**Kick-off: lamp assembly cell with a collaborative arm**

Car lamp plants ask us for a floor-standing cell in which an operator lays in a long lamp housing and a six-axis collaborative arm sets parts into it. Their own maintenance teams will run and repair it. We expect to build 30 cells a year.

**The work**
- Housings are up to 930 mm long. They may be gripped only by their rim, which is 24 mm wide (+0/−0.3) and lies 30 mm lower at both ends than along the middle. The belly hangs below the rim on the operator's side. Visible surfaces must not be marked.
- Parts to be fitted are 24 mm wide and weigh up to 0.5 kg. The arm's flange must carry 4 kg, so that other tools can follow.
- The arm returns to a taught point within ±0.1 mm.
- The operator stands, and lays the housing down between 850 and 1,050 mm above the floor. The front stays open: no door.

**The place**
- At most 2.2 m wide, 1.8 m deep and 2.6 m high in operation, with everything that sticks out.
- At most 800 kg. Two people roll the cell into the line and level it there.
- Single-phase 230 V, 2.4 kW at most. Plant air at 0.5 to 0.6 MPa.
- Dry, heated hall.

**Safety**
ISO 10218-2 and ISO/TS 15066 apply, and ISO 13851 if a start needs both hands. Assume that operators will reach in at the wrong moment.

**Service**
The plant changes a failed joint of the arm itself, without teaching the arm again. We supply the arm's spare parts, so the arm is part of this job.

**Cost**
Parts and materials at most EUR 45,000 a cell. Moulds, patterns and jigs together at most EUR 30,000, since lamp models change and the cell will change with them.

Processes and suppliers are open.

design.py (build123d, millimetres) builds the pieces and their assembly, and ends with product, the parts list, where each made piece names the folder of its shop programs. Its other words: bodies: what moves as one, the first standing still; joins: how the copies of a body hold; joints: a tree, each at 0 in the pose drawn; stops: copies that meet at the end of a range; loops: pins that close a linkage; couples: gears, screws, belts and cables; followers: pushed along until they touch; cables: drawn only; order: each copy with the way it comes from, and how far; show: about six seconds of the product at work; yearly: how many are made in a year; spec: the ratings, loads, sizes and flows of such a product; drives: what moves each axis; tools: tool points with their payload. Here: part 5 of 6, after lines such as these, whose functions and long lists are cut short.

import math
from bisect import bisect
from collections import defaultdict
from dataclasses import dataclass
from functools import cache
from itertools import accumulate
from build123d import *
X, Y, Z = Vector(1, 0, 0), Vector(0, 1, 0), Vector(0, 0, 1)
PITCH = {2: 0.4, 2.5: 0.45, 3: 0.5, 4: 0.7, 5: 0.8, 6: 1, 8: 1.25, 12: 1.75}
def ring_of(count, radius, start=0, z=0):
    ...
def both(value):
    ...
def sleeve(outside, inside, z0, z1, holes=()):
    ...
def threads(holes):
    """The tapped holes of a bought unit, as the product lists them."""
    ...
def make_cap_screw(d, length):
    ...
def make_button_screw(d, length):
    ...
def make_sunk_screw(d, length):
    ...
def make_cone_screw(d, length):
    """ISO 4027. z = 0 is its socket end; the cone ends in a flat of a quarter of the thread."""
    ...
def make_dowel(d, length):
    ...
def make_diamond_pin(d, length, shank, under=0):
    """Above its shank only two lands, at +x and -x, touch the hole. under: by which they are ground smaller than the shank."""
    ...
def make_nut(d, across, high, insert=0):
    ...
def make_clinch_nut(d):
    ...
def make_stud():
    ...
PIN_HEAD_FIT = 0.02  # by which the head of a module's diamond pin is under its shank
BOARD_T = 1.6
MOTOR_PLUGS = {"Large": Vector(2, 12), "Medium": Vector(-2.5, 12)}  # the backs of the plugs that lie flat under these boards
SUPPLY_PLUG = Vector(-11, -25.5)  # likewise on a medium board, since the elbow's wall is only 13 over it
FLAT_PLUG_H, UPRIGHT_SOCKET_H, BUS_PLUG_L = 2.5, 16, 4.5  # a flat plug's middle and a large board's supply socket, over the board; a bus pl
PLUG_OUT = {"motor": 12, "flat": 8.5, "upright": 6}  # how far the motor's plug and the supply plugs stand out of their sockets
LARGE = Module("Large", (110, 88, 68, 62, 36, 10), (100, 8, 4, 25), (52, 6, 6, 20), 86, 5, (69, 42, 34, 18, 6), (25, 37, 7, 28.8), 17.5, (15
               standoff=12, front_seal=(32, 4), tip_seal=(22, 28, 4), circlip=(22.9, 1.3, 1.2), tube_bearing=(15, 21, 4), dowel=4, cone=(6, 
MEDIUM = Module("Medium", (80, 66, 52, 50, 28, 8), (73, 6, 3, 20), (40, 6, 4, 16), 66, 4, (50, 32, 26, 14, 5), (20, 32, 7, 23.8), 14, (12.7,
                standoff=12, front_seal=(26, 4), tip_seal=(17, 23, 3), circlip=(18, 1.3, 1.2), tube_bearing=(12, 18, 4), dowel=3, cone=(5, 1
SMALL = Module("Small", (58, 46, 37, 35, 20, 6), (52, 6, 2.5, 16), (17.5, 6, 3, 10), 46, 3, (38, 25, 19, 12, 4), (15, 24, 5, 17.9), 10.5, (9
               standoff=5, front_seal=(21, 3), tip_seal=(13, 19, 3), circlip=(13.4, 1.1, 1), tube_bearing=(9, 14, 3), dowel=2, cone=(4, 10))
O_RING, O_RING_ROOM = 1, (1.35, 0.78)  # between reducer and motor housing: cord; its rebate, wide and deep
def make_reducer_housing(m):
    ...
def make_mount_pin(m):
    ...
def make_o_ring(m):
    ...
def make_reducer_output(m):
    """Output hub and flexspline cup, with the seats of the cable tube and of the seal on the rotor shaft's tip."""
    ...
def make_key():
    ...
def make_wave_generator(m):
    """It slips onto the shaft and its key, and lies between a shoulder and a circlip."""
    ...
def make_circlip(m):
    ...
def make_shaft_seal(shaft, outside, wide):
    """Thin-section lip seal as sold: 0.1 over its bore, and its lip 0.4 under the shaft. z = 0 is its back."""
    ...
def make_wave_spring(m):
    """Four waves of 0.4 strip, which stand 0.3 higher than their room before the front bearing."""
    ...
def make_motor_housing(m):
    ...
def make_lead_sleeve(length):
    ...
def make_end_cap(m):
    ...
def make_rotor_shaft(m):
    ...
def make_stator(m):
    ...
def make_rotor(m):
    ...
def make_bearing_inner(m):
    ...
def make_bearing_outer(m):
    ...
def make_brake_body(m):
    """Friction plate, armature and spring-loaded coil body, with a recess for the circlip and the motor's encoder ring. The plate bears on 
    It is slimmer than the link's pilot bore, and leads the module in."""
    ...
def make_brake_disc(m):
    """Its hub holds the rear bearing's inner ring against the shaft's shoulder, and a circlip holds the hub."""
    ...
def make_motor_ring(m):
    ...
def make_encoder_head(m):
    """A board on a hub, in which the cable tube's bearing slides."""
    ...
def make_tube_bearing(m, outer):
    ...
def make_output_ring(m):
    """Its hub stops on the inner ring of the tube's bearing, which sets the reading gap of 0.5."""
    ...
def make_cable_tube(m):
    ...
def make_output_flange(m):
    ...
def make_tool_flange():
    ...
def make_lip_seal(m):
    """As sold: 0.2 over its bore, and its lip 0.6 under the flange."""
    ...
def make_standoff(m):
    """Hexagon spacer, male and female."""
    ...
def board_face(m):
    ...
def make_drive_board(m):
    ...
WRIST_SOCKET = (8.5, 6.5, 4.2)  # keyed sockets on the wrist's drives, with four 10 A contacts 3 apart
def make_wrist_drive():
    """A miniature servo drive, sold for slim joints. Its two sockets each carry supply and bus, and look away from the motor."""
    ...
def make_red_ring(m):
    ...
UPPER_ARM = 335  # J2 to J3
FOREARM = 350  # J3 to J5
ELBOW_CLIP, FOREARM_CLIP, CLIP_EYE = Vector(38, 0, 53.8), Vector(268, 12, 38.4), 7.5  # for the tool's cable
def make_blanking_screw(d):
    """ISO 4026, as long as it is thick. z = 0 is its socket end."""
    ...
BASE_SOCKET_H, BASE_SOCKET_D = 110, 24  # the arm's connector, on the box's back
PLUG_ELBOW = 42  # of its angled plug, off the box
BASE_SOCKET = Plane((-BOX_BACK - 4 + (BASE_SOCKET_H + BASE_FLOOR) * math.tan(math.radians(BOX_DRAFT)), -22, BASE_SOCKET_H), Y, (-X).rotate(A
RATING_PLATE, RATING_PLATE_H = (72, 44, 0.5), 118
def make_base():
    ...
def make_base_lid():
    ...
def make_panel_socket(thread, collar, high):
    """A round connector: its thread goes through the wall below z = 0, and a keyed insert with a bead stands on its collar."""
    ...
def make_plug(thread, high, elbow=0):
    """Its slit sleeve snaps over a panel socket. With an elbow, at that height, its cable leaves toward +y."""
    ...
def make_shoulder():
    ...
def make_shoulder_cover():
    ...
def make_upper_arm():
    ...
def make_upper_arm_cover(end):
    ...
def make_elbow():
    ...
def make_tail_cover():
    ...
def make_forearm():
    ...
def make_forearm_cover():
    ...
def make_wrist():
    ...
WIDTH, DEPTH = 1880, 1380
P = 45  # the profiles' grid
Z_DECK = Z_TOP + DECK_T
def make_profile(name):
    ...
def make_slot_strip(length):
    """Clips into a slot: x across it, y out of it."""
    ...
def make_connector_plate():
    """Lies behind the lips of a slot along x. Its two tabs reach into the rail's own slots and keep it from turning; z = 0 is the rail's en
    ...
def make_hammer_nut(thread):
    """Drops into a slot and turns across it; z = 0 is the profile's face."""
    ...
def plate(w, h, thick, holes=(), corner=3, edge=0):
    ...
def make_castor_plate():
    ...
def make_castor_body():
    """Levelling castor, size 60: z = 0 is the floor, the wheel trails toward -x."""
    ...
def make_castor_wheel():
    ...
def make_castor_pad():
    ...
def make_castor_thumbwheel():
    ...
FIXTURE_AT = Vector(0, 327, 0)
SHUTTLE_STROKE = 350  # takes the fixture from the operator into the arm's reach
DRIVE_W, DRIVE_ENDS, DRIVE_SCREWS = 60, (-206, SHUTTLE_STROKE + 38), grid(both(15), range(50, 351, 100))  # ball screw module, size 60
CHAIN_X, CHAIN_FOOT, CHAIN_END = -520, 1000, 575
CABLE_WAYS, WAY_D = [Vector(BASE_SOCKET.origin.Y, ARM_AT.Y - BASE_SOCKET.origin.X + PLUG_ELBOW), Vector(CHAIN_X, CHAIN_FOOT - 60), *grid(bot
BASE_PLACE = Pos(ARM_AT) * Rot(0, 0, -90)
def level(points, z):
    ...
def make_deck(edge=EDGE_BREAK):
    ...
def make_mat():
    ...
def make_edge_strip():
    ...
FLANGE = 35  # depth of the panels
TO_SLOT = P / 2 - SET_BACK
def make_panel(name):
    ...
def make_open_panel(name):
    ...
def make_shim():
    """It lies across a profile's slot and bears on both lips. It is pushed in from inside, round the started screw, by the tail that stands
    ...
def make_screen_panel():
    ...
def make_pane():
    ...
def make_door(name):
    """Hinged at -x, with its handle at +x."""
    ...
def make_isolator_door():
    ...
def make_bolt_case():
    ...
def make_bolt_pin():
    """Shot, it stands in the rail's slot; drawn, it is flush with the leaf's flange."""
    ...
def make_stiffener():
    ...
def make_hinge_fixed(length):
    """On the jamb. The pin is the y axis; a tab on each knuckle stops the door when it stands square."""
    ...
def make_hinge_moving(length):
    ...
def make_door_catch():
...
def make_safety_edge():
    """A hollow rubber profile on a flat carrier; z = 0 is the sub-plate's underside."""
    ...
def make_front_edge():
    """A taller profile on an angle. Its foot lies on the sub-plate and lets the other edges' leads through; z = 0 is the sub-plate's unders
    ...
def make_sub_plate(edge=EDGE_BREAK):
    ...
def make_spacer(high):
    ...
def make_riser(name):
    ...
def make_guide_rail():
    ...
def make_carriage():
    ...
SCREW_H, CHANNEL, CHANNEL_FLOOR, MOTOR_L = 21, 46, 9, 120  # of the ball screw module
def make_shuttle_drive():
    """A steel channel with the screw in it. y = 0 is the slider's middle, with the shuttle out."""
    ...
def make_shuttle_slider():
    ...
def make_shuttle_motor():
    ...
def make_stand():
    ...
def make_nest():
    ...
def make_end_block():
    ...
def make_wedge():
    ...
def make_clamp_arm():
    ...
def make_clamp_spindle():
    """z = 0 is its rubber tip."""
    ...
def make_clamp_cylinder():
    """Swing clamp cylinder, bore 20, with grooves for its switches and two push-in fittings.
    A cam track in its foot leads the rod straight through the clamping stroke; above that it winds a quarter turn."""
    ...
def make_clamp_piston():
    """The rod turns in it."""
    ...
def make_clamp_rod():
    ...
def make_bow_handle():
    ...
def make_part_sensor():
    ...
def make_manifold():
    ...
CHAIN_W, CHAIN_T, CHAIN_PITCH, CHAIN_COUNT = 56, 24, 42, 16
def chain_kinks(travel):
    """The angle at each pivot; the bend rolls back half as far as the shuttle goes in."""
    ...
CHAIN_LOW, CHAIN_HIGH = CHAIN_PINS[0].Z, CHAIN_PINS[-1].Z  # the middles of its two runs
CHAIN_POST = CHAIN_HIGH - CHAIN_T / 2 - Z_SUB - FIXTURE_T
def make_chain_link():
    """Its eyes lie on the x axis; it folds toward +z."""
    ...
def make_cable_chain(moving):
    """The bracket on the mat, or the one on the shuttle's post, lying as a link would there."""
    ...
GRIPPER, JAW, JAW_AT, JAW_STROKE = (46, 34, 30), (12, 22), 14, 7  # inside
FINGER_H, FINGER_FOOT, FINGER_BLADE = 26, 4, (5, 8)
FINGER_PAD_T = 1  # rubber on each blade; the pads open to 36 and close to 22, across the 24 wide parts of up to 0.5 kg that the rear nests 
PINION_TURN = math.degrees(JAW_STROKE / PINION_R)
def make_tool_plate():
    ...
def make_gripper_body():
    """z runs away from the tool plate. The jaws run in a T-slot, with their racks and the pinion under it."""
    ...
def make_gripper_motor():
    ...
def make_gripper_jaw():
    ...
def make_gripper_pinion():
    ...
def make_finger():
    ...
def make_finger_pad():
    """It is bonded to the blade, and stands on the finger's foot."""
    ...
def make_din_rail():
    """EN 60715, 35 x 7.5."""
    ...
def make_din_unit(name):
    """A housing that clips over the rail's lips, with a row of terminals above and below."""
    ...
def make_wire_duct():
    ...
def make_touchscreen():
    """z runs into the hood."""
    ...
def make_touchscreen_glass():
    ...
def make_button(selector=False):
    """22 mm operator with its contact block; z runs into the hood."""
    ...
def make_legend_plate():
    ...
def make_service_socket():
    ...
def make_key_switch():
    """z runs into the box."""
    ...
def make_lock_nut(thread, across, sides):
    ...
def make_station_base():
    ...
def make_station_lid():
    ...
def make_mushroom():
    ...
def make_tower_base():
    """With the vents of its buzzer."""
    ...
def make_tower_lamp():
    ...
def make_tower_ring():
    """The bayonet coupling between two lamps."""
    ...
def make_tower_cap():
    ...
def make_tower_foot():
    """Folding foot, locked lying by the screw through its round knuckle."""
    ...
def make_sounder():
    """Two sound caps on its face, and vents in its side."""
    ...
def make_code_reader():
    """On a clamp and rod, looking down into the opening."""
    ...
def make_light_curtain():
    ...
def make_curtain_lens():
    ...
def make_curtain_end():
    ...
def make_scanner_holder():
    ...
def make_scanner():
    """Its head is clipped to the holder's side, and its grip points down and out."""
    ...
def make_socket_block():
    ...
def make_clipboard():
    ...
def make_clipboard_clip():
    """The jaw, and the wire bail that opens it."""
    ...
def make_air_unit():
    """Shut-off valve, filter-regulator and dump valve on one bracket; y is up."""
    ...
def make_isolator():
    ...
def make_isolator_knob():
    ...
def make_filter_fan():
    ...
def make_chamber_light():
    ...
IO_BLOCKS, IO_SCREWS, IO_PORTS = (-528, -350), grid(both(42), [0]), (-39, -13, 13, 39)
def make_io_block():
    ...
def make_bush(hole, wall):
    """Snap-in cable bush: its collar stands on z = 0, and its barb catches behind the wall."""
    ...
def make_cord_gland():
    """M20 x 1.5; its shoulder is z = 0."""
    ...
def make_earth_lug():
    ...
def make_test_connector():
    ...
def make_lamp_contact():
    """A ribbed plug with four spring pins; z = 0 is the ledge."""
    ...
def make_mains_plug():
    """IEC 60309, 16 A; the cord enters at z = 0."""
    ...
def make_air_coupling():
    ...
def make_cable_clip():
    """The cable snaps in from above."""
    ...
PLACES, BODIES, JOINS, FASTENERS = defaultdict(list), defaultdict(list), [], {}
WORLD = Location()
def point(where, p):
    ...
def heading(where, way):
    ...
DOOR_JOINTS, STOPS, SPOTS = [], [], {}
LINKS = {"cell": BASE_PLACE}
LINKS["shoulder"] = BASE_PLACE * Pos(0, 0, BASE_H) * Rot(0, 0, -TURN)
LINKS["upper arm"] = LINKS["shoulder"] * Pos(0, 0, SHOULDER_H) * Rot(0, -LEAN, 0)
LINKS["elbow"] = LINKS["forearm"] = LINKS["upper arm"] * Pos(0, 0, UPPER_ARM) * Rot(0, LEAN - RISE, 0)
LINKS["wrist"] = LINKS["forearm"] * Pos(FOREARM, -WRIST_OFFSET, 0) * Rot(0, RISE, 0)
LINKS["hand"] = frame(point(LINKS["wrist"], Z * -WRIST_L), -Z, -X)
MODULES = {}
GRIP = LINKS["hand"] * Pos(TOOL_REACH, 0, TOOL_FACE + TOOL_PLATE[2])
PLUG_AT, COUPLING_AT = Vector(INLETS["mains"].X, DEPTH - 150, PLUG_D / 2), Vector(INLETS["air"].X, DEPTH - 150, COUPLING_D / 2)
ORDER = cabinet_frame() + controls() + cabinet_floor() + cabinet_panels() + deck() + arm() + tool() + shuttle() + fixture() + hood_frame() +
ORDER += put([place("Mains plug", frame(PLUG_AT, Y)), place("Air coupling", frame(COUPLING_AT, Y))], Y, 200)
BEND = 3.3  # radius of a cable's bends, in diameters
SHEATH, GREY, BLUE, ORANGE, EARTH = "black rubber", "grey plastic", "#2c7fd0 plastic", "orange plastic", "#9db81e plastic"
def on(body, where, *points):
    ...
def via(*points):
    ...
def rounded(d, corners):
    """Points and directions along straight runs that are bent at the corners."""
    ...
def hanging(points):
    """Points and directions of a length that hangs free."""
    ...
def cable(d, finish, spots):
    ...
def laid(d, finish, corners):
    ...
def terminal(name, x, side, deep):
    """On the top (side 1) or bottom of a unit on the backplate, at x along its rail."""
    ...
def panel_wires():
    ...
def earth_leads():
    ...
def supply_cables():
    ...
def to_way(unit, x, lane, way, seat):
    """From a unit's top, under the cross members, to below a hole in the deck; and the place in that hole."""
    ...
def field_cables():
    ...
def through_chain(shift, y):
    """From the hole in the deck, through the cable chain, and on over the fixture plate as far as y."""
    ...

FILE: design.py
def door_switch_leads():
    """Each rear door's switch goes to a port of an IO block, and each block to the safety relay."""
    port = lambda block, k: Vector(IO_BLOCKS[block] + IO_PORTS[k], DEPTH - P - 12, Z_DECK + P / 2 + 34)
    out = []
    for block, (lane, x) in enumerate(((13, -66), (14, -78))):
        run, spot = to_way("Safety relay", x, lane, CABLE_WAYS[1], 0 if block else 4)
        plug = port(block, 0)
        out.append(laid(4, SHEATH, run + via(spot + Z * 703, (plug.X, spot.Y, 703), (plug.X, 1020, 689), (plug.X, 1250, 689), plug + Vector(0, -40, 25), plug + Z * 25, plug)))
    switches = sorted((point(where, (0, FLANGE - TO_SLOT + 4, 16)) for where in PLACES["Door switch"]), key=lambda p: p.X)
    for k, (start, plug) in enumerate(zip(switches, (port(0, 3), port(1, 1), port(1, 2), port(1, 3)))):
        y, z = plug.Y - 5 * (k - 2), 778 - 6 * (k % 2)
        along_rail = [(start.X - 30, y, z), (start.X - 70, y, 688), (-230, y, 688), (-270, y, z)] if start.X > 0 else []
        out.append(laid(3, SHEATH, via(start, (start.X, start.Y, z), *along_rail, (plug.X, plug.Y, z), plug)))
    return out


def shuttle_cable():
    plug, way, end = FIXTURE_AT + Vector(-20, DRIVE_ENDS[0] + 19, Z_DECK + SCREW_H + 6), CABLE_WAYS[4], point(SPOTS["backplate"], terminal("Shuttle driver", 270, 1, 80))
    return [laid(7, ORANGE, via(plug, way + Z * plug.Z, way + Z * 545, (end.X, end.Y, 545), end))]


def fixture_lines():
    top, wall, way, inlet = Pos(FIXTURE_AT + Z * Z_WORK), SPOTS["air"], CABLE_WAYS[1], INLETS["air"]
    port = lambda k, y=35, z=10: MANIFOLD_AT + Vector(VALVES[k], y, z)
    air = lambda x: on("cell", wall, (x, 50, 28), (x * 95 / 75, 50, 28), (x * 95 / 75, 50, -60))
    out = [laid(6, BLUE, air(-75) + via(inlet + Z * 200, inlet + Z * 3, (inlet.X, COUPLING_AT.Y - 100, 3), COUPLING_AT - Y * 30, COUPLING_AT))]
    out.append(laid(6, BLUE, air(75) + via((way.X + 3.5, way.Y, 440)) + through_chain(3.5, port(6, 130).Y) + on("shuttle", top, port(6, 130, 20), port(6))))
    run, _ = to_way("PLC", -221, 12, way - X * 3.5, 8)
    out.append(laid(6, GREY, run + through_chain(-3.5, MANIFOLD_AT.Y) + on("shuttle", top, MANIFOLD_AT + Vector(-120, 0, 10))))
    for k, (at, turn) in zip((0, 4, 2), CLAMPS):
        for n, z in enumerate(CLAMP_PORTS):
            fitting, away = turned_by([Vector(-CLAMP_BODY / 2 - out_by, 0, z) for out_by in (8, 24)], at, turn)
            behind_port = port(k + n, 62 + 8 * n)
            between = [Vector(away.X, behind_port.Y, away.Z)] + ([Vector(away.X - math.copysign(90, away.X), behind_port.Y, 10)] if turn != -90 else [])
            out.append(laid(4, BLUE, on("shuttle", top, fitting, *([away] if turn != -90 else []), *between, behind_port, port(k + n))))
        switch, lane = at + Vector(0, CLAMP_BODY / 2, 20), port(k, -60 + 2 * k, 5)
        out.append(laid(2.5, GREY, on("shuttle", top, switch, switch + Y * 20, (at.X, lane.Y, 5), lane, port(k, -28, 5))))
    sensor = SENSOR_AT + Vector(0, 12, 10)
    out.append(laid(3, SHEATH, on("shuttle", top, sensor, (sensor.X, MANIFOLD_AT.Y - 14, 10), MANIFOLD_AT + Vector(-120, -14, 10))))
    block = PLACES["End block"][1]
    out.append(laid(2, GREY, on("shuttle", block, CONNECTOR_AT + Z * 16, (CONTACT_AT.X, CONNECTOR_AT.Y, CONTACT_AT.Z), CONTACT_AT - Y * CONTACT_L)))
    run, _ = to_way("Safety relay", -36, 16, way, 6)
    lead, behind_plate = FIXTURE_AT + BUMPER_LEAD + Z * Z_SUB, FIXTURE_D / 2 + 3
    edge = on("shuttle", WORLD, (lead.X, FIXTURE_AT.Y + behind_plate, Z_PLATE - 15), lead + Z * (Z_PLATE - 15 - Z_SUB), lead)
    out.append(laid(3, SHEATH, run + via((way.X, way.Y - 12, CHAIN_LOW)) + through_chain(lead.X - CHAIN_X, behind_plate)[1:] + edge))
    out += [laid(3, SHEATH, on("shuttle", Pos(FIXTURE_AT + Z * Z_SUB), p, (p.X, p.Y, 2 * FIXTURE_T), (p.X, FRONT_EDGE_BACK, 2 * FIXTURE_T))) for p in BUMPER_LINK]
    valve = terminal("Safety relay", -108, 1, 80)
    for shift, finish in zip(both(1.1), (BLUE, GREY)):
        hole = AIR_WAYS[2] + X * shift
        run = on("cell", SPOTS["backplate"], valve + X * 2 * shift, valve + Vector(2 * shift, 35), (-480, valve.Y + 35, valve.Z + 2 * shift)) + on("cell", wall, hole + Z * (shift - 200), hole + Z * 44)
        out.append(laid(2, finish, run + on("cell", wall, (hole.X, 60 - shift, 44), (75, 60 - shift, 44))))
    return out


CORES, CAN_PAIR = {1.5: 2.2, 0.75: 1.7, 0.5: 1.4}, 2  # across an FEP core, by its mm2, and across the twisted bus pair
BRANCHES = {"J1": 1.5, "J2": 1.5, "J3": 0.75, "J4": 0.75, "J5": 0.5}  # mm2 of the fused pair that feeds each drive; J6 shares J5's
LANES = dict(zip(("bus", "J2", "J5", "J4", "J3"), ring_of(5, 2.9)))  # side by side in the hollow shafts


def bundle(corners, strands):
    """Loose strands side by side along one way."""
    thickest = max(d for d, _ in strands)
    spread = (0, 0.51, 0.59)[len(strands) - 1] * thickest
    spots, side, sides = rounded(thickest + spread / BEND, corners), Vector(1, 0.3, 0.1), []
    for _, _, way in spots:
        side = (side - way.normalized() * side.dot(way.normalized())).normalized()
        sides.append(side * spread)
    shifted = lambda k: [(body, p + side.rotate(Axis((0, 0, 0), way), 360 * k / len(strands)), way) for (body, p, way), side in zip(spots, sides)]
    return [cable(d, finish, shifted(k)) for k, (d, finish) in enumerate(strands)]


def loom(corners, mm2=0, bus=False):
    """The two 48 V cores of that section, the bus pair, or all three."""
    return bundle(corners, [(CORES[mm2], colour) for colour in (ORANGE, SHEATH) if mm2] + [(CAN_PAIR, GREY)] * bus)


def module_leads(name):
    """Motor, brake and encoder to the board behind them."""
    m, case, holder = MODULES[name][:3]
    starts = {"motor": m.z_stator - m.motor[3] - m.motor[4], "brake": m.z_encoder, "encoder": m.z_encoder - BOARD_T}
    ways = {lead: [m.socket(lead, z), m.socket(lead, m.z_board)] for lead, z in starts.items()}
    if m.name in MOTOR_PLUGS:
        ways["motor"][1:] = level([m.socket("motor"), MOTOR_PLUGS[m.name], MOTOR_PLUGS[m.name] + X * PLUG_OUT["motor"]], m.z_board + FLAT_PLUG_H)
    strands = {"motor": [(1.5, ORANGE)] * 3, "brake": [(1.2, BLUE)] * 2, "encoder": [(2, GREY)]}
    return [wire for lead, way in ways.items() for wire in bundle(on(holder, case, *way), strands[lead])]


def over_board(name, *spots):
    """spots: x and y on a joint's board, and the height over it."""
    m, case, holder = MODULES[name][:3]
    return on(holder, case, *[(x, y, board_face(m) - high) for x, y, high in spots])


def through_joint(name, over, lane=Vector()):
    """From so far over a joint's board, through the hollow shaft, to the output flange. lane: off the axis."""
    m, case, _, _, driven = MODULES[name]
    return over_board(name, (lane.X, lane.Y, over)) + on(driven, case, lane + Z * m.z_out)


def from_plug(name, socket, run):
    """From a socket on a joint's board, through its plug, and so far straight on."""
    m = MODULES[name][0]
    if m is SMALL:
        start, way, plug = m.socket(socket, WRIST_SOCKET[2]), Z, 0
    elif socket != "supply":
        start, way, plug = m.socket(socket, FLAT_PLUG_H) - X * BUS_PLUG_L, -X, 0
    elif m is LARGE:
        start, way, plug = m.socket(socket, UPRIGHT_SOCKET_H), Z, PLUG_OUT["upright"]
    else:
        start, way, plug = SUPPLY_PLUG + X * PLUG_OUT["flat"] + Z * FLAT_PLUG_H, -X, PLUG_OUT["flat"]
    return over_board(name, start, start + way * (plug + run))


def arm_cables():
    link = lambda body, *points, shift=Vector(): on(body, LINKS[body], *[Vector(p) + shift for p in points])
    to_plug = lambda *where: from_plug(*where)[::-1]
    from_base = lambda x, y: on("cell", BASE_PLACE * BASE_SOCKET.location, (x, y, -12), (x, y, -36))
    back_through = lambda name, over, lane: through_joint(name, over, lane)[::-1]
    from_lane = lambda lane: from_base(-2 * lane.Y, 2 * lane.X)
    in_base = lambda lane: from_lane(lane) + link("cell", (-80, -3, 20), shift=lane * 2) + through_joint("J1", 29 - lane.X, lane)
    in_shoulder = lambda x: link("shoulder", (x / 4, 0, 42), (x, 33, 54))
    past_edge = lambda x: link("shoulder", (x, 33, 90), (x, 45, 104))
    in_upper_arm = lambda lane: link("upper arm", (0, -160, 0), (0, -160, 90), (0, -120, 190), (0, -118, UPPER_ARM), shift=Vector(lane.X, -lane.Y, lane.Y))
    to_elbow = lambda lane: through_joint("J2", 18, lane) + in_upper_arm(lane) + back_through("J3", 9.5, lane)
    in_elbow = lambda lane, z: link("elbow", (42, 45, z), (50, lane.Y, lane.X)) + back_through("J4", 12, lane)
    to_medium = lambda name: over_board(name, (-18, -13, 6)) + to_plug(name, "supply", 7)
    notch = lambda z: link("forearm", (285, 44, z), (FOREARM - 31, 44, z), (FOREARM - 15, 60, z)) + [(body, p + heading(LINKS[body], X * z)) for body, p in to_plug("J5", "supply", 7)]
    out = [lead for name in MODULES for lead in module_leads(name)]

    # 48 V: a pair from the base's socket to each drive
    out += loom(from_base(0, 0) + link("cell", (-80, -34, 17)) + to_plug("J1", "supply", 10), BRANCHES["J1"])
    out += loom(in_base(LANES["J2"]) + in_shoulder(20) + link("shoulder", (20, 33, 86), (20, 60, 86)) + to_plug("J2", "supply", 10), BRANCHES["J2"])
    trunk = {name: in_base(LANES[name]) + in_shoulder(x) + past_edge(x) + to_elbow(LANES[name]) for name, x in (("J3", -13), ("J4", -17), ("J5", -21))}
    out += loom(trunk["J3"] + to_medium("J3"), BRANCHES["J3"])
    out += loom(trunk["J4"] + in_elbow(LANES["J4"], 4) + to_medium("J4"), BRANCHES["J4"])
    out += loom(trunk["J5"] + in_elbow(LANES["J5"], 9) + notch(-1.9), BRANCHES["J5"])

    # The bus, from board to board
    lane = LANES["bus"]
    out += loom(from_lane(lane) + link("cell", (-80, -22, 24)) + over_board("J1", (-20, -14, 22)) + to_plug("J1", "bus in", 12), bus=True)
    out += loom(from_plug("J1", "bus out", 6) + through_joint("J1", 12, lane) + in_shoulder(12) + link("shoulder", (12, 33, 88)) + to_plug("J2", "bus in", 14), bus=True)
    out += loom(from_plug("J2", "bus out", 6) + to_elbow(lane) + to_plug("J3", "bus in", 3), bus=True)
    out += loom(from_plug("J3", "bus out", 8) + over_board("J3", (13, 16, 6)) + in_elbow(lane, 14) + to_plug("J4", "bus in", 3), bus=True)
    out += loom(from_plug("J4", "bus out", 8) + over_board("J4", (10, 10, 22)) + notch(1.9), bus=True)
    out += loom(from_plug("J5", "bus out", 8) + through_joint("J5", WRIST_SOCKET[2] + 8) + link("wrist", (0, 44, 0), (0, 31, 10)) + to_plug("J6", "supply", 10.5), BRANCHES["J5"], bus=True)
    eye = lambda body, clip: link(body, clip + Vector(12, 0, CLIP_EYE), clip + Vector(-12, 0, CLIP_EYE))
    plug, socket = Vector(-GRIPPER[0] / 2 - 36, 0, 24), PLACES["Tool socket"][0]
    tool_cable = on("hand", GRIP, plug, plug - X * 25) + link("wrist", (-8, 24, -170), (-27, 41, -208), (-57, 58, -226), (-73, 77, -207), (-55, 84, -176), (-8, 76, -140), (10, 64, -70))
    tool_cable += link("forearm", (398, 4, -6), (372, 12, 42), (330, 12, 56)) + eye("forearm", FOREARM_CLIP) + link("forearm", (150, 4, 54)) + eye("elbow", ELBOW_CLIP)
    tool_cable += link("elbow", (-50, 12, 70), (-130, 34, 42), (-190, 42, -24), (-228, 34, -84), (-212, 0, -104), (-150, -50, -88)) + link("upper arm", (-72, -110, 240), (-92, -130, 120))
    tool_cable += link("shoulder", (-108, -80, 125), (-125, -30, 112)) + on("cell", socket, (-16, -2, 100), (-3, 0, 68), Z * 45, Z * 30)
    inside = on("cell", socket, Z * -12, Z * -36) + from_base(6, 6)[::-1]
    return out + [cable(6, SHEATH, hanging(tool_cable)), laid(3, GREY, inside)]


# Rails, and what hangs on them
# 230 V 16 A, behind the locked doors: plug, cord 3 x 2.5, terminal block, isolator, breaker C16 with 30 mA trip, both supplies. Backplate, floor, frame and isolator door have an earth lead each.
# 48 V 40 A, 62 A for 4 s (the motors take 30 A rated and could take 61 A at their peaks; the controls hold the arm to 28 A and the shuttle to 7 A): its supply, two contactors in series (cores of 6 mm2), and the fuse holder with six branches.
#   Each slow fuse is smaller than every core and contact behind it, and each contact bears its branch's peak. Five branches pass the arm controller's brake chopper, and the black cable
#   (their five pairs, earth, a CAN pair, 4 x 0.34 for the tool) to the plug on the arm's base, with 20 A poles for J1 and J2 and 9 A poles for the rest. No made board passes 48 V on.
#   J1 and J2, a branch each: fuse 10 A, 1.5 mm2, a large board (8.3 A, 15 A peak) with a Mega-Fit socket of 23 A.
#   J3 and J4, a branch each: fuse 5 A, 0.75 mm2, a medium board (4 A, 8 A peak) with a Micro-Fit socket of 8.5 A.
#   J5 and J6 together: fuse 4 A, 0.5 mm2, a miniature drive each (1.7 A, 4 A peak) with sockets of 10 A.
#   The CAN pair passes all six. Each feeds its motor (on the made boards by an MR30 plug of 15 A), brake and both encoders (3.3 V) by three phase wires, a pair and a ribbon.
#   Shuttle: fuse 8 A, its driver (2.1 A, 7 A peak); one orange cable takes motor, brake and encoder.
# 24 V 10 A: its supply, safety relay, PLC, arm controller, shuttle driver, fan (grey lead) and chamber light (black cable over the roof).
#   PLC: touchscreen, hood buttons, lamp towers, sounder, code reader, scanner and the lamp's test socket, by a cable each; valves, clamp switches and part sensor through the cable chain.
#   The test socket's lead goes to the end block, and on to the spring pins in its ledge. Arm controller: the gripper, by the socket on the base's lid and the black cable outside the arm.
#   No stop cuts the gripper's 24 V, so it keeps its part; if the mains fail, its brake does.
# Stop circuit. Into the safety relay, by a cable each: stop button, both start buttons, white reset button with the key switch, light curtain, the shuttle's three safety edges in series, the rear doors' switches
#   through the IO blocks, and the contactors' mirror contacts. Out of it: both contactors, the dump valve, the safe inputs of shuttle driver and arm controller, and start and status to the PLC.
#   Stop button or rear door: contactors and dump valve drop, so the brakes close and the clamps go slack. The encoders count turns without power. After a reset, the yellow button frees the arm for guiding by hand.
#   Curtain or safety edge: the shuttle brakes under power and then loses its torque, the dump valve drops, and the arm stands in a monitored stop with its boards powered.
#   Start: the green buttons are a two-hand control (ISO 13851, type IIIC). Both are pressed within 0.5 s and held while the clamps close and the shuttle goes in; letting go of either acts as the curtain does.
#   Since a hand can pass the beams, all that moves without both buttons held keeps to safe limits. The arm: 250 mm/s and 140 N. The shuttle, over its whole way out: 100 mm/s and 140 N,
#   so it carries 0.3 J and stops within 6 mm, of the edges' 15. These limits hold whenever the buttons are free, and need no switch along the way.
# Air 0.5 MPa: coupling, air unit, cable chain, manifold, and two hoses to each clamp, each from a valve of its own.
CABLES = panel_wires() + earth_leads() + supply_cables() + field_cables() + door_switch_leads() + shuttle_cable() + fixture_lines() + arm_cables()


def copies(name, piece):
    return [where * piece for where in PLACES[name]]


if __name__ == "__main__":
    assembly = Compound(children=[
        *copies("Cabinet post", make_profile("Cabinet post")),  # Cabinet post
        *copies("Cabinet foot rail", make_profile("Cabinet foot rail")),  # Cabinet foot rail
        *copies("Cabinet top rail", make_profile("Cabinet top rail")),  # Cabinet top rail
        *copies("Cabinet mullion", make_profile("Cabinet mullion")),  # Cabinet mullion
        *copies("Cross member", make_profile("Cross member")),  # Cross member
        *copies("Cabinet side rail", make_profile("Cabinet side rail")),  # Cabinet side rail
        *copies("Cabinet side mullion", make_profile("Cabinet side mullion")),  # Cabinet side mullion
        *copies("Front post", make_profile("Front post")),  # Front post
        *copies("Rear post", make_profile("Rear post")),  # Rear post
        *copies("Long sill rail", make_profile("Long sill rail")),  # Long sill rail
        *copies("Long rail", make_profile("Long rail")),  # Long rail
        *copies("Side sill rail", make_profile("Side sill rail")),  # Side sill rail
        *copies("Side rail", make_profile("Side rail")),  # Side rail
        *copies("Header mullion", make_profile("Header mullion")),  # Header mullion
        *copies("Rear mullion", make_profile("Rear mullion")),  # Rear mullion
        *copies("Fixture bar", make_profile("Fixture bar")),  # Fixture bar
        *copies("Air panel", make_open_panel("Air panel")),  # Air panel
        *copies("Fixed leaf", make_panel("Fixed leaf")),  # Fixed leaf
        *copies("Cabinet back panel", make_panel("Cabinet back panel")),  # Cabinet back panel
        *copies("Cabinet side panel", make_panel("Cabinet side panel")),  # Cabinet side panel
        *copies("Fan panel", make_panel("Fan panel")),  # Fan panel
        *copies("Window panel", make_open_panel("Window panel")),  # Window panel
        *copies("Header panel", make_panel("Header panel")),  # Header panel
        *copies("Rear header panel", make_panel("Rear header panel")),  # Rear header panel
        *copies("Cabinet door", make_door("Cabinet door")),  # Cabinet door
        *copies("Isolator door", make_isolator_door()),  # Isolator door
        *copies("Rear door", make_door("Rear door")),  # Rear door
        *copies("Bolted door", make_door("Bolted door")),  # Bolted door
        *copies("Screen panel", make_screen_panel()),  # Screen panel
        *copies("Stiffener", make_stiffener()),  # Stiffener
        *copies("Air recess", make_air_recess()),  # Air recess
        *copies("Isolator recess", make_switch_recess()),  # Isolator recess
        *copies("Roof", make_roof()),  # Roof
        *copies("Floor", make_floor()),  # Floor
        *copies("Screen box", make_screen_box()),  # Screen box
        *copies("Screen hood", make_screen_hood()),  # Screen hood
        *copies("Station bracket", make_station_bracket()),  # Station bracket
        *copies("Backplate", make_backplate()),  # Backplate
        *copies("Curtain guard", make_curtain_guard()),  # Curtain guard
        *copies("Sill", make_sill()),  # Sill
        *copies("Pane", make_pane()),  # Pane
        *copies("Castor plate", make_castor_plate()),  # Castor plate
        *copies("Deck", make_deck()),  # Deck
        *copies("Mat", make_mat()),  # Mat
        *copies("Edge strip", make_edge_strip()),  # Edge strip
        *copies("Fixture plate", make_fixture_plate()),  # Fixture plate
        *copies("Sub-plate", make_sub_plate()),  # Sub-plate
        *copies("Chain post", make_spacer(CHAIN_POST)),  # Chain post
        *copies("Spacer", make_spacer(SPACER_H)),  # Spacer
        *copies("Carriage riser", make_riser("Carriage riser")),  # Carriage riser
        *copies("Slider riser", make_riser("Slider riser")),  # Slider riser
        *copies("Clamp riser", make_riser("Clamp riser")),  # Clamp riser
        *copies("Stand", make_stand()),  # Stand
        *copies("Clamp arm", make_clamp_arm()),  # Clamp arm
        *copies("Tool plate", make_tool_plate()),  # Tool plate
        *copies("Finger", make_finger()),  # Finger
        *copies("Finger pad", make_finger_pad()),  # Finger pad
        *copies("Nest", make_nest()),  # Nest
        *copies("End block", make_end_block()),  # End block
        *copies("Wedge", make_wedge()),  # Wedge
        *copies("Base", make_base()),  # Base
        *copies("Base lid", make_base_lid()),  # Base lid
        *copies("Shoulder", make_shoulder()),  # Shoulder
        *copies("Upper arm", make_upper_arm()),  # Upper arm
        *copies("Elbow", make_elbow()),  # Elbow
        *copies("Forearm", make_forearm()),  # Forearm
        *copies("Wrist", make_wrist()),  # Wrist
        *copies("Shoulder cover", make_shoulder_cover()),  # Shoulder cover
        *copies("Root cover", make_upper_arm_cover(0)),  # Root cover
        *copies("Hub cover", make_upper_arm_cover(1)),  # Hub cover
        *copies("Tail cover", make_tail_cover()),  # Tail cover
        *copies("Forearm cover", make_forearm_cover()),  # Forearm cover
        *copies("Tool flange", make_tool_flange()),  # Tool flange
        *copies("Large motor housing", make_motor_housing(LARGE)),  # Large motor housing
        *copies("Large end cap", make_end_cap(LARGE)),  # Large end cap
        *copies("Large output flange", make_output_flange(LARGE)),  # Large output flange
        *copies("Large rotor shaft", make_rotor_shaft(LARGE)),  # Large rotor shaft
        *copies("Large cable tube", make_cable_tube(LARGE)),  # Large cable tube
        *copies("Large red ring", make_red_ring(LARGE)),  # Large red ring
        *copies("Large drive board", make_drive_board(LARGE)),  # Large drive board
        *copies("Large reducer housing", make_reducer_housing(LARGE)),  # Large reducer housing
        *copies("Large reducer output", make_reducer_output(LARGE)),  # Large reducer output
        *copies("Large wave generator", make_wave_generator(LARGE)),  # Large wave generator
        *copies("Large stator", make_stator(LARGE)),  # Large stator
        *copies("Large rotor", make_rotor(LARGE)),  # Large rotor
        *copies("Large bearing outer", make_bearing_outer(LARGE)),  # Large bearing outer
        *copies("Large bearing inner", make_bearing_inner(LARGE)),  # Large bearing inner
        *copies("Large brake body", make_brake_body(LARGE)),  # Large brake body
        *copies("Large brake disc", make_brake_disc(LARGE)),  # Large brake disc
        *copies("Large encoder head", make_encoder_head(LARGE)),  # Large encoder head
        *copies("Large motor ring", make_motor_ring(LARGE)),  # Large motor ring
        *copies("Large output ring", make_output_ring(LARGE)),  # Large output ring
        *copies("Large lip seal", make_lip_seal(LARGE)),  # Large lip seal
        *copies("Large front seal", make_shaft_seal(LARGE.bearing[0], *LARGE.front_seal)),  # Large front seal
        *copies("Large tip seal", make_shaft_seal(*LARGE.tip_seal)),  # Large tip seal
        *copies("Large O-ring", make_o_ring(LARGE)),  # Large O-ring
        *copies("Large circlip", make_circlip(LARGE)),  # Large circlip
        *copies("Large wave spring", make_wave_spring(LARGE)),  # Large wave spring
        *copies("Large tube bearing outer", make_tube_bearing(LARGE, outer=True)),  # Large tube bearing outer
        *copies("Large tube bearing inner", make_tube_bearing(LARGE, outer=False)),  # Large tube bearing inner
        *copies("Medium motor housing", make_motor_housing(MEDIUM)),  # Medium motor housing
        *copies("Medium end cap", make_end_cap(MEDIUM)),  # Medium end cap
        *copies("Medium output flange", make_output_flange(MEDIUM)),  # Medium output flange
        *copies("Medium rotor shaft", make_rotor_shaft(MEDIUM)),  # Medium rotor shaft
        *copies("Medium cable tube", make_cable_tube(MEDIUM)),  # Medium cable tube
        *copies("Medium red ring", make_red_ring(MEDIUM)),  # Medium red ring
        *copies("Medium drive board", make_drive_board(MEDIUM)),  # Medium drive board
        *copies("Medium reducer housing", make_reducer_housing(MEDIUM)),  # Medium reducer housing
        *copies("Medium reducer output", make_reducer_output(MEDIUM)),  # Medium reducer output
        *copies("Medium wave generator", make_wave_generator(MEDIUM)),  # Medium wave generator
        *copies("Medium stator", make_stator(MEDIUM)),  # Medium stator
        *copies("Medium rotor", make_rotor(MEDIUM)),  # Medium rotor
        *copies("Medium bearing outer", make_bearing_outer(MEDIUM)),  # Medium bearing outer
        *copies("Medium bearing inner", make_bearing_inner(MEDIUM)),  # Medium bearing inner
        *copies("Medium brake body", make_brake_body(MEDIUM)),  # Medium brake body
        *copies("Medium brake disc", make_brake_disc(MEDIUM)),  # Medium brake disc
        *copies("Medium encoder head", make_encoder_head(MEDIUM)),  # Medium encoder head
        *copies("Medium motor ring", make_motor_ring(MEDIUM)),  # Medium motor ring
        *copies("Medium output ring", make_output_ring(MEDIUM)),  # Medium output ring
        *copies("Medium lip seal", make_lip_seal(MEDIUM)),  # Medium lip seal
        *copies("Medium front seal", make_shaft_seal(MEDIUM.bearing[0], *MEDIUM.front_seal)),  # Medium front seal
        *copies("Medium tip seal", make_shaft_seal(*MEDIUM.tip_seal)),  # Medium tip seal
        *copies("Medium O-ring", make_o_ring(MEDIUM)),  # Medium O-ring
        *copies("Medium circlip", make_circlip(MEDIUM)),  # Medium circlip
        *copies("Medium wave spring", make_wave_spring(MEDIUM)),  # Medium wave spring
        *copies("Medium tube bearing outer", make_tube_bearing(MEDIUM, outer=True)),  # Medium tube bearing outer
        *copies("Medium tube bearing inner", make_tube_bearing(MEDIUM, outer=False)),  # Medium tube bearing inner
        *copies("Small motor housing", make_motor_housing(SMALL)),  # Small motor housing
        *copies("Small end cap", make_end_cap(SMALL)),  # Small end cap
        *copies("Small output flange", make_output_flange(SMALL)),  # Small output flange
        *copies("Small rotor shaft", make_rotor_shaft(SMALL)),  # Small rotor shaft
        *copies("Small cable tube", make_cable_tube(SMALL)),  # Small cable tube
        *copies("Small red ring", make_red_ring(SMALL)),  # Small red ring
        *copies("Small reducer housing", make_reducer_housing(SMALL)),  # Small reducer housing
        *copies("Small reducer output", make_reducer_output(SMALL)),  # Small reducer output
        *copies("Small wave generator", make_wave_generator(SMALL)),  # Small wave generator
        *copies("Small stator", make_stator(SMALL)),  # Small stator
        *copies("Small rotor", make_rotor(SMALL)),  # Small rotor
        *copies("Small bearing outer", make_bearing_outer(SMALL)),  # Small bearing outer
        *copies("Small bearing inner", make_bearing_inner(SMALL)),  # Small bearing inner
        *copies("Small brake body", make_brake_body(SMALL)),  # Small brake body
        *copies("Small brake disc", make_brake_disc(SMALL)),  # Small brake disc
        *copies("Small encoder head", make_encoder_head(SMALL)),  # Small encoder head
        *copies("Small motor ring", make_motor_ring(SMALL)),  # Small motor ring
        *copies("Small output ring", make_output_ring(SMALL)),  # Small output ring
        *copies("Small lip seal", make_lip_seal(SMALL)),  # Small lip seal
        *copies("Small front seal", make_shaft_seal(SMALL.bearing[0], *SMALL.front_seal)),  # Small front seal
        *copies("Small tip seal", make_shaft_seal(*SMALL.tip_seal)),  # Small tip seal
        *copies("Small O-ring", make_o_ring(SMALL)),  # Small O-ring
        *copies("Small circlip", make_circlip(SMALL)),  # Small circlip
        *copies("Small wave spring", make_wave_spring(SMALL)),  # Small wave spring
        *copies("Small tube bearing outer", make_tube_bearing(SMALL, outer=True)),  # Small tube bearing outer
        *copies("Small tube bearing inner", make_tube_bearing(SMALL, outer=False)),  # Small tube bearing inner
        *copies("Small drive board", make_wrist_drive()),  # Small drive board
        *copies("Standoff M3", make_standoff(LARGE)),  # Standoff M3
        *copies("Standoff M2", make_standoff(SMALL)),  # Standoff M2
        *copies("Base socket", make_panel_socket(BASE_SOCKET_D, 32, 20)),  # Base socket
        *copies("Base socket nut", make_lock_nut(BASE_SOCKET_D, 30, 6)),  # Base socket nut
        *copies("Base plug", make_plug(BASE_SOCKET_D, 20, PLUG_ELBOW)),  # Base plug
        *copies("Tool socket", make_panel_socket(16, 19, 12)),  # Tool socket
        *copies("Tool socket nut", make_lock_nut(16, 19, 6)),  # Tool socket nut
        *copies("Tool plug", make_plug(16, 12)),  # Tool plug
        *copies("Rating plate", plate(*RATING_PLATE)),  # Rating plate
        *copies("Cone screw M6x12", make_cone_screw(*LARGE.cone)),  # Cone screw M6x12
        *copies("Cone screw M5x16", make_cone_screw(*MEDIUM.cone)),  # Cone screw M5x16
        *copies("Cone screw M4x10", make_cone_screw(*SMALL.cone)),  # Cone screw M4x10
        *copies("Blanking screw M5", make_blanking_screw(5)),  # Blanking screw M5
        *copies("Blanking screw M8", make_blanking_screw(8)),  # Blanking screw M8
        *copies("Hammer nut M4", make_hammer_nut(4)),  # Hammer nut M4
        *copies("Hammer nut M5", make_hammer_nut(5)),  # Hammer nut M5
        *copies("Hammer nut M8", make_hammer_nut(8)),  # Hammer nut M8
        *copies("Connector plate", make_connector_plate()),  # Connector plate
        *copies("Washer M8", sleeve(16, 8.4, 0, 1.6)),  # Washer M8

        *copies("Shim", make_shim()),  # Shim
        *copies("Washer M4", sleeve(9, 4.3, 0, 0.8)),  # Washer M4
        *copies("Washer M10", sleeve(20, 10.5, 0, 2)),  # Washer M10
        *copies("Nut M4", make_nut(4, 7, 3.2, 1.8)),  # Nut M4
        *copies("Thin nut M6", make_nut(6, 10, 3)),  # Thin nut M6
        *copies("Clinch nut M3", make_clinch_nut(3)),  # Clinch nut M3
        *copies("Clinch nut M4", make_clinch_nut(4)),  # Clinch nut M4
        *copies("Stud M4x12", make_stud()),  # Stud M4x12
        *copies("Key", make_key()),  # Key
        *copies("Lead sleeve 7", make_lead_sleeve(7)),  # Lead sleeve 7
        *copies("Lead sleeve 9", make_lead_sleeve(9)),  # Lead sleeve 9
        *copies("Diamond pin 12x60", make_diamond_pin(12, 60, 13)),  # Diamond pin 12x60
        *copies("Diamond pin 6x20", make_diamond_pin(6, 20, 13)),  # Diamond pin 6x20
        *copies("Guide rail", make_guide_rail()),  # Guide rail
        *copies("Carriage", make_carriage()),  # Carriage
        *copies("Shuttle drive", make_shuttle_drive()),  # Shuttle drive
        *copies("Shuttle slider", make_shuttle_slider()),  # Shuttle slider
        *copies("Shuttle motor", make_shuttle_motor()),  # Shuttle motor
        *copies("Safety edge", make_safety_edge()),  # Safety edge
        *copies("Front edge", make_front_edge()),  # Front edge
        *copies("Dowel 12x60", make_dowel(12, 60)),  # Dowel 12x60
        *copies("Dowel 6x20", make_dowel(6, 20)),  # Dowel 6x20
        *copies("Dowel 6x12", make_dowel(6, 12)),  # Dowel 6x12
        *copies("Diamond pin 4x16", make_mount_pin(LARGE)),  # Diamond pin 4x16
        *copies("Diamond pin 3x12", make_mount_pin(MEDIUM)),  # Diamond pin 3x12
        *copies("Diamond pin 2x8", make_mount_pin(SMALL)),  # Diamond pin 2x8
        *copies("Dowel 4x16", make_dowel(4, 16)),  # Dowel 4x16
        *copies("Dowel 3x12", make_dowel(3, 12)),  # Dowel 3x12
        *copies("Dowel 2x8", make_dowel(2, 8)),  # Dowel 2x8
        *copies("Castor body", make_castor_body()),  # Castor body
        *copies("Castor wheel", make_castor_wheel()),  # Castor wheel
        *copies("Castor pad", make_castor_pad()),  # Castor pad
        *copies("Castor thumbwheel", make_castor_thumbwheel()),  # Castor thumbwheel
        *copies("Hinge 340 fixed leaf", make_hinge_fixed(340)),  # Hinge 340 fixed leaf
        *copies("Hinge 340 moving leaf", make_hinge_moving(340)),  # Hinge 340 moving leaf
        *copies("Hinge 860 fixed leaf", make_hinge_fixed(860)),  # Hinge 860 fixed leaf
        *copies("Hinge 860 moving leaf", make_hinge_moving(860)),  # Hinge 860 moving leaf
        *copies("Door catch", make_door_catch()),  # Door catch
        *copies("Door switch", make_door_catch()),  # Door switch
        *copies("Door handle", make_door_handle()),  # Door handle
        *copies("Door magnet", make_door_magnet()),  # Door magnet
        *copies("Door lock", make_door_lock()),  # Door lock
        *copies("Bolt case", make_bolt_case()),  # Bolt case
        *copies("Bolt pin", make_bolt_pin()),  # Bolt pin
        *copies("Lock spindle", make_lock_spindle()),  # Lock spindle
        *copies("Lock cam", make_lock_cam()),  # Lock cam
        *copies("DIN rail", make_din_rail()),  # DIN rail
        *copies("Wire duct", make_wire_duct()),  # Wire duct
        *copies("Terminal block", make_din_unit("Terminal block")),  # Terminal block
        *copies("Breaker", make_din_unit("Breaker")),  # Breaker
        *copies("Supply 24 V", make_din_unit("Supply 24 V")),  # Supply 24 V
        *copies("Supply 48 V", make_din_unit("Supply 48 V")),  # Supply 48 V
        *copies("Arm controller", make_din_unit("Arm controller")),  # Arm controller
        *copies("Contactor", make_din_unit("Contactor")),  # Contactor
        *copies("Fuse holder", make_din_unit("Fuse holder")),  # Fuse holder
        *copies("Shuttle driver", make_din_unit("Shuttle driver")),  # Shuttle driver
        *copies("Safety relay", make_din_unit("Safety relay")),  # Safety relay
        *copies("PLC", make_din_unit("PLC")),  # PLC
        *copies("Cable bush 14", make_bush(14, 2)),  # Cable bush 14
        *copies("Cable bush 20", make_bush(20.5, 2)),  # Cable bush 20
        *copies("Cable bush 30", make_bush(30, 5.2)),  # Cable bush 30
        *copies("Cable bush 40", make_bush(40, 19.2)),  # Cable bush 40
        *copies("Cord gland", make_cord_gland()),  # Cord gland
        *copies("Gland nut", make_lock_nut(20, 26, 6)),  # Gland nut
        *copies("Earth lug", make_earth_lug()),  # Earth lug
        *copies("Earth lock washer", sleeve(8, 4.3, 0, 0.5)),  # Earth lock washer
        *copies("Earthing washer", sleeve(*EARTH_PLATE[:2], 0, EARTH_PLATE[2])),  # Earthing washer
        *copies("Test connector", make_test_connector()),  # Test connector
        *copies("Lamp contact", make_lamp_contact()),  # Lamp contact
        *copies("Cable clip", make_cable_clip()),  # Cable clip
        *copies("Mains plug", make_mains_plug()),  # Mains plug
        *copies("Air coupling", make_air_coupling()),  # Air coupling
        *copies("Air unit", make_air_unit()),  # Air unit
        *copies("Isolator", make_isolator()),  # Isolator
        *copies("Isolator knob", make_isolator_knob()),  # Isolator knob
        *copies("Filter fan", make_filter_fan()),  # Filter fan
        *copies("Chamber light", make_chamber_light()),  # Chamber light
        *copies("Cable chain", make_cable_chain(moving=False)),  # Cable chain
        *copies("Cable chain end", make_cable_chain(moving=True)),  # Cable chain end
        *copies("Cable chain link", make_chain_link()),  # Cable chain link
        *copies("Bow handle", make_bow_handle()),  # Bow handle
        *copies("Part sensor", make_part_sensor()),  # Part sensor
        *copies("Valve manifold", make_manifold()),  # Valve manifold
        *copies("Clamp cylinder", make_clamp_cylinder()),  # Clamp cylinder
        *copies("Clamp piston", make_clamp_piston()),  # Clamp piston
        *copies("Clamp rod", make_clamp_rod()),  # Clamp rod
        *copies("Clamp spindle", make_clamp_spindle()),  # Clamp spindle
        *copies("Gripper body", make_gripper_body()),  # Gripper body
        *copies("Gripper motor", make_gripper_motor()),  # Gripper motor
        *copies("Gripper pinion", make_gripper_pinion()),  # Gripper pinion
        *copies("Gripper jaw", make_gripper_jaw()),  # Gripper jaw
        *copies("Light curtain", make_light_curtain()),  # Light curtain
        *copies("Curtain lens", make_curtain_lens()),  # Curtain lens
        *copies("Curtain end", make_curtain_end()),  # Curtain end
        *copies("Station base", make_station_base()),  # Station base
        *copies("Station lid", make_station_lid()),  # Station lid
        *copies("Green mushroom", make_mushroom()),  # Green mushroom
        *copies("Red mushroom", make_mushroom()),  # Red mushroom
        *copies("Scanner holder", make_scanner_holder()),  # Scanner holder
        *copies("Scanner", make_scanner()),  # Scanner
        *copies("Socket block", make_socket_block()),  # Socket block
        *copies("Code reader", make_code_reader()),  # Code reader
        *copies("Sounder", make_sounder()),  # Sounder
        *copies("IO block", make_io_block()),  # IO block
        *copies("Clipboard", make_clipboard()),  # Clipboard
        *copies("Clipboard clip", make_clipboard_clip()),  # Clipboard clip
        *copies("Tower base", make_tower_base()),  # Tower base
        *copies("Tower ring", make_tower_ring()),  # Tower ring
        *copies("Tower cap", make_tower_cap()),  # Tower cap
        *copies("Green lamp", make_tower_lamp()),  # Green lamp
        *copies("Amber lamp", make_tower_lamp()),  # Amber lamp
        *copies("Red lamp", make_tower_lamp()),  # Red lamp
        *copies("Tower foot", make_tower_foot()),  # Tower foot
        *copies("Touchscreen", make_touchscreen()),  # Touchscreen
        *copies("Touchscreen glass", make_touchscreen_glass()),  # Touchscreen glass
        *copies("Legend plate", make_legend_plate()),  # Legend plate
        *copies("Selector", make_button(selector=True)),  # Selector
        *copies("Yellow button", make_button()),  # Yellow button
        *copies("Red button", make_button()),  # Red button
        *copies("White button", make_button()),  # White button
        *copies("Service socket", make_service_socket()),  # Service socket
        *copies("Key switch", make_key_switch()),  # Key switch
        *copies("Button nut", make_lock_nut(22, 26, 8)),  # Button nut
        *copies("Slot strip 79", make_slot_strip(79)),  # Slot strip 79
        *copies("Slot strip 120", make_slot_strip(120)),  # Slot strip 120
        *copies("Slot strip 145", make_slot_strip(145)),  # Slot strip 145
        *copies("Slot strip 170", make_slot_strip(170)),  # Slot strip 170
        *copies("Slot strip 250", make_slot_strip(250)),  # Slot strip 250
        *copies("Slot strip 395", make_slot_strip(395)),  # Slot strip 395
        *copies("Slot strip 485", make_slot_strip(485)),  # Slot strip 485
        *copies("Slot strip 575", make_slot_strip(575)),  # Slot strip 575
        *copies("Slot strip 946", make_slot_strip(946)),  # Slot strip 946
        *copies("Slot strip 1200", make_slot_strip(1200)),  # Slot strip 1200
        *copies("Slot strip 1290", make_slot_strip(1290)),  # Slot strip 1290
        *copies("Slot strip 1300", make_slot_strip(1300)),  # Slot strip 1300
        *copies("Slot strip 1380", make_slot_strip(1380)),  # Slot strip 1380
        *copies("Slot strip 1470", make_slot_strip(1470)),  # Slot strip 1470
        *copies("Slot strip 1535", make_slot_strip(1535)),  # Slot strip 1535
        *copies("Slot strip 1700", make_slot_strip(1700)),  # Slot strip 1700
        *copies("Slot strip 1710", make_slot_strip(1710)),  # Slot strip 1710
        *copies("Slot strip 1780", make_slot_strip(1780)),  # Slot strip 1780
        *copies("Slot strip 1790", make_slot_strip(1790)),  # Slot strip 1790
        *copies("Button screw M3x6", make_button_screw(3, 6)),  # Button screw M3x6
        *copies("Button screw M3x8", make_button_screw(3, 8)),  # Button screw M3x8
        *copies("Button screw M4x6", make_button_screw(4, 6)),  # Button screw M4x6
        *copies("Button screw M4x8", make_button_screw(4, 8)),  # Button screw M4x8
        *copies("Button screw M4x10", make_button_screw(4, 10)),  # Button screw M4x10
        *copies("Button screw M4x12", make_button_screw(4, 12)),  # Button screw M4x12
        *copies("Button screw M4x16", make_button_screw(4, 16)),  # Button screw M4x16
        *copies("Button screw M5x12", make_button_screw(5, 12)),  # Button screw M5x12
        *copies("Button screw M5x16", make_button_screw(5, 16)),  # Button screw M5x16
        *copies("Button screw M6x20", make_button_screw(6, 20)),  # Button screw M6x20
        *copies("Button screw M8x16", make_button_screw(8, 16)),  # Button screw M8x16
        *copies("Button screw M8x20", make_button_screw(8, 20)),  # Button screw M8x20
        *copies("Cap screw M2x5", make_cap_screw(2, 5)),  # Cap screw M2x5
        *copies("Cap screw M2x20", make_cap_screw(2, 20)),  # Cap screw M2x20
        *copies("Cap screw M2.5x16", make_cap_screw(2.5, 16)),  # Cap screw M2.5x16
        *copies("Cap screw M3x6", make_cap_screw(3, 6)),  # Cap screw M3x6
        *copies("Cap screw M3x8", make_cap_screw(3, 8)),  # Cap screw M3x8
        *copies("Cap screw M3x10", make_cap_screw(3, 10)),  # Cap screw M3x10
        *copies("Cap screw M3x20", make_cap_screw(3, 20)),  # Cap screw M3x20
        *copies("Cap screw M3x25", make_cap_screw(3, 25)),  # Cap screw M3x25
        *copies("Cap screw M4x16", make_cap_screw(4, 16)),  # Cap screw M4x16
        *copies("Cap screw M4x25", make_cap_screw(4, 25)),  # Cap screw M4x25
        *copies("Cap screw M5x12", make_cap_screw(5, 12)),  # Cap screw M5x12
        *copies("Cap screw M5x16", make_cap_screw(5, 16)),  # Cap screw M5x16
        *copies("Cap screw M5x20", make_cap_screw(5, 20)),  # Cap screw M5x20
        *copies("Cap screw M5x45", make_cap_screw(5, 45)),  # Cap screw M5x45
        *copies("Cap screw M5x60", make_cap_screw(5, 60)),  # Cap screw M5x60
        *copies("Cap screw M6x20", make_cap_screw(6, 20)),  # Cap screw M6x20
        *copies("Cap screw M6x25", make_cap_screw(6, 25)),  # Cap screw M6x25
        *copies("Cap screw M6x30", make_cap_screw(6, 30)),  # Cap screw M6x30
        *copies("Cap screw M6x40", make_cap_screw(6, 40)),  # Cap screw M6x40
        *copies("Cap screw M6x45", make_cap_screw(6, 45)),  # Cap screw M6x45
        *copies("Cap screw M6x55", make_cap_screw(6, 55)),  # Cap screw M6x55
        *copies("Cap screw M8x30", make_cap_screw(8, 30)),  # Cap screw M8x30
        *copies("Sunk screw M5x12", make_sunk_screw(5, 12)),  # Sunk screw M5x12
        *copies("Sunk screw M6x16", make_sunk_screw(6, 16)),  # Sunk screw M6x16
        *copies("Sunk screw M8x25", make_sunk_screw(8, 25)),  # Sunk screw M8x25
        *copies("Sunk screw M8x30", make_sunk_screw(8, 30)),  # Sunk screw M8x30
        *copies("Sunk screw M8x60", make_sunk_screw(8, 60)),  # Sunk screw M8x60
    ])

EXTRUDED, PLATE, CAST, SHEET, ACETAL = "aluminium 6063-T6", "aluminium 6061-T6", "aluminium A356", "steel DC01", "acetal (POM)"
ALUMINIUM, STEEL, CREAM, YELLOW, WHITE, BLACK = "aluminium", "steel", "#dddcc8 paint", "#e8960a paint", "#ececee paint", "#14161c plastic"


def made(folder, material, finish):
    return {"folder": folder, "material": material, "finish": finish}


def bought(name, finish=None, grams=None, tapped=(), stud=None, **more):
    """stud: a male thread on the piece's z axis, as diameter, pitch, from and to."""
    male = [{"male": True, "d": stud[0], "pitch": stud[1], "from": [0, 0, stud[2]], "to": [0, 0, stud[3]]}] if stud else []
    return {key: value for key, value in {"bought": name, "finish": finish, "grams": grams, "threads": threads(tapped) + male, **more}.items() if value}


def lock_nut(d, pitch, finish, material):
    return bought(f"lock nut M{d} x {pitch}", finish, material=material, threads=[{"male": False, "d": d, "pitch": pitch, "from": [0, 0, 0], "to": [0, 0, 5]}])


def module_hardware(m):
    """The seals, springs and small standard parts of one size of joint."""
    sized = lambda *sizes: " x ".join(map(str, sizes))
    bearing, (d, length) = bought(f"sealed ball bearing {sized(*m.tube_bearing)}", STEEL, material="bearing steel 100Cr6"), m.cone
    return {
        f"{m.name} front seal": bought(f"rotary lip seal {sized(m.bearing[0], *m.front_seal)}", "black rubber", material="rubber NBR"),
        f"{m.name} tip seal": bought(f"rotary lip seal {sized(*m.tip_seal)}", "black rubber", material="rubber NBR"),
        f"{m.name} O-ring": bought(f"ORING {m.gear[3] + 8}x{O_RING}"),
        f"{m.name} circlip": bought(f"circlip DIN 471 {sized(m.nose, m.circlip[2])}", "blackened steel", material="spring steel", flexible=True),
        f"{m.name} wave spring": bought(f"wave spring washer for a ball bearing of {m.bearing[1]}", "blackened steel", material="spring steel", flexible=True),
        f"{m.name} tube bearing outer": bearing,
        f"{m.name} tube bearing inner": bearing,
        f"Dowel {m.dowel}x{4 * m.dowel}": bought(f"ISO2338 {m.dowel}x{4 * m.dowel}"),
        f"Diamond pin {m.dowel}x{4 * m.dowel}": bought(f"diamond locating pin {m.dowel} h6 x {4 * m.dowel}, head {m.dowel - PIN_HEAD_FIT:g}, hardened", STEEL, material="bearing steel 100Cr6"),
        f"Cone screw M{d}x{length}": bought(f"cone-point set screw ISO 4027 M{d} x {length}", "blackened steel", material="alloy steel 42CrMo4", stud=(d, PITCH[d], 0, 3 * d / 8 - length)),
    }


def plumb(turn, shoulder, elbow, roll):
    return {"J1": turn, "J2": shoulder, "J3": elbow, "J4": 0, "J5": -shoulder - elbow, "J6": roll}


def clamps(value):
    return {f"clamp {k}": value for k in range(1, len(CLAMPS) + 1)}


def shuttling(stations, speed):
    rolled = lambda travel: {f"chain {k}": now - drawn for k, (now, drawn) in enumerate(zip(chain_kinks(travel), chain_kinks(0)), 1) if k not in (6, 9)}
    return [{"move": {"shuttle": end} | rolled(end), "seconds": abs(end - start) / speed, "steady": True} for start, end in zip(stations, stations[1:])]


SHUTTLE_STATIONS = [*range(0, SHUTTLE_STROKE, 2 * CHAIN_PITCH), SHUTTLE_STROKE]
OVER_PICK, PICK, OVER_LAMP, IN_LAMP = plumb(9, 8.5, 17, -81), plumb(9, 14.5, 24.5, -81), plumb(36, 25.5, -5.5, -54), plumb(36, 29.5, 2, -54)
GRIP_TURN = PINION_TURN * (JAW_AT + FINGER_BLADE[0] - FINGER_PAD_T - (NEST_NOTCH[1] - NEST_NOTCH[0]) / 2) / JAW_STROKE  # closes the fingers on a part as wide as the notch


product = {
    "name": "Lamp assembly cell with a six-axis cobot",
    "yearly": 30,
    "pieces": {
        "Cabinet post": made("cabinet_post", EXTRUDED, ALUMINIUM),
        "Cabinet foot rail": made("cabinet_foot_rail", EXTRUDED, ALUMINIUM),
        "Cabinet top rail": made("cabinet_top_rail", EXTRUDED, ALUMINIUM),
        "Cabinet mullion": made("cabinet_mullion", EXTRUDED, ALUMINIUM),
        "Cross member": made("cross_member", EXTRUDED, ALUMINIUM),
        "Cabinet side rail": made("cabinet_side_rail", EXTRUDED, ALUMINIUM),
        "Cabinet side mullion": made("cabinet_side_mullion", EXTRUDED, ALUMINIUM),
        "Front post": made("front_post", EXTRUDED, ALUMINIUM),
        "Rear post": made("rear_post", EXTRUDED, ALUMINIUM),
        "Long sill rail": made("long_sill_rail", EXTRUDED, ALUMINIUM),
        "Long rail": made("long_rail", EXTRUDED, ALUMINIUM),
        "Side sill rail": made("side_sill_rail", EXTRUDED, ALUMINIUM),
        "Side rail": made("side_rail", EXTRUDED, ALUMINIUM),
        "Header mullion": made("header_mullion", EXTRUDED, ALUMINIUM),
        "Rear mullion": made("rear_mullion", EXTRUDED, ALUMINIUM),
        "Fixture bar": made("fixture_bar", EXTRUDED, ALUMINIUM),
        "Air panel": made("air_panel", SHEET, CREAM),
        "Fixed leaf": made("fixed_leaf", SHEET, CREAM),
        "Cabinet back panel": made("cabinet_back_panel", SHEET, CREAM),
        "Cabinet side panel": made("cabinet_side_panel", SHEET, CREAM),
        "Fan panel": made("fan_panel", SHEET, CREAM),
        "Window panel": made("window_panel", SHEET, CREAM),
        "Header panel": made("header_panel", SHEET, CREAM),
        "Rear header panel": made("rear_header_panel", SHEET, CREAM),
        "Cabinet door": made("cabinet_door", SHEET, CREAM),
        "Isolator door": made("isolator_door", SHEET, CREAM),
        "Rear door": made("rear_door", SHEET, CREAM),
        "Bolted door": made("bolted_door", SHEET, CREAM),
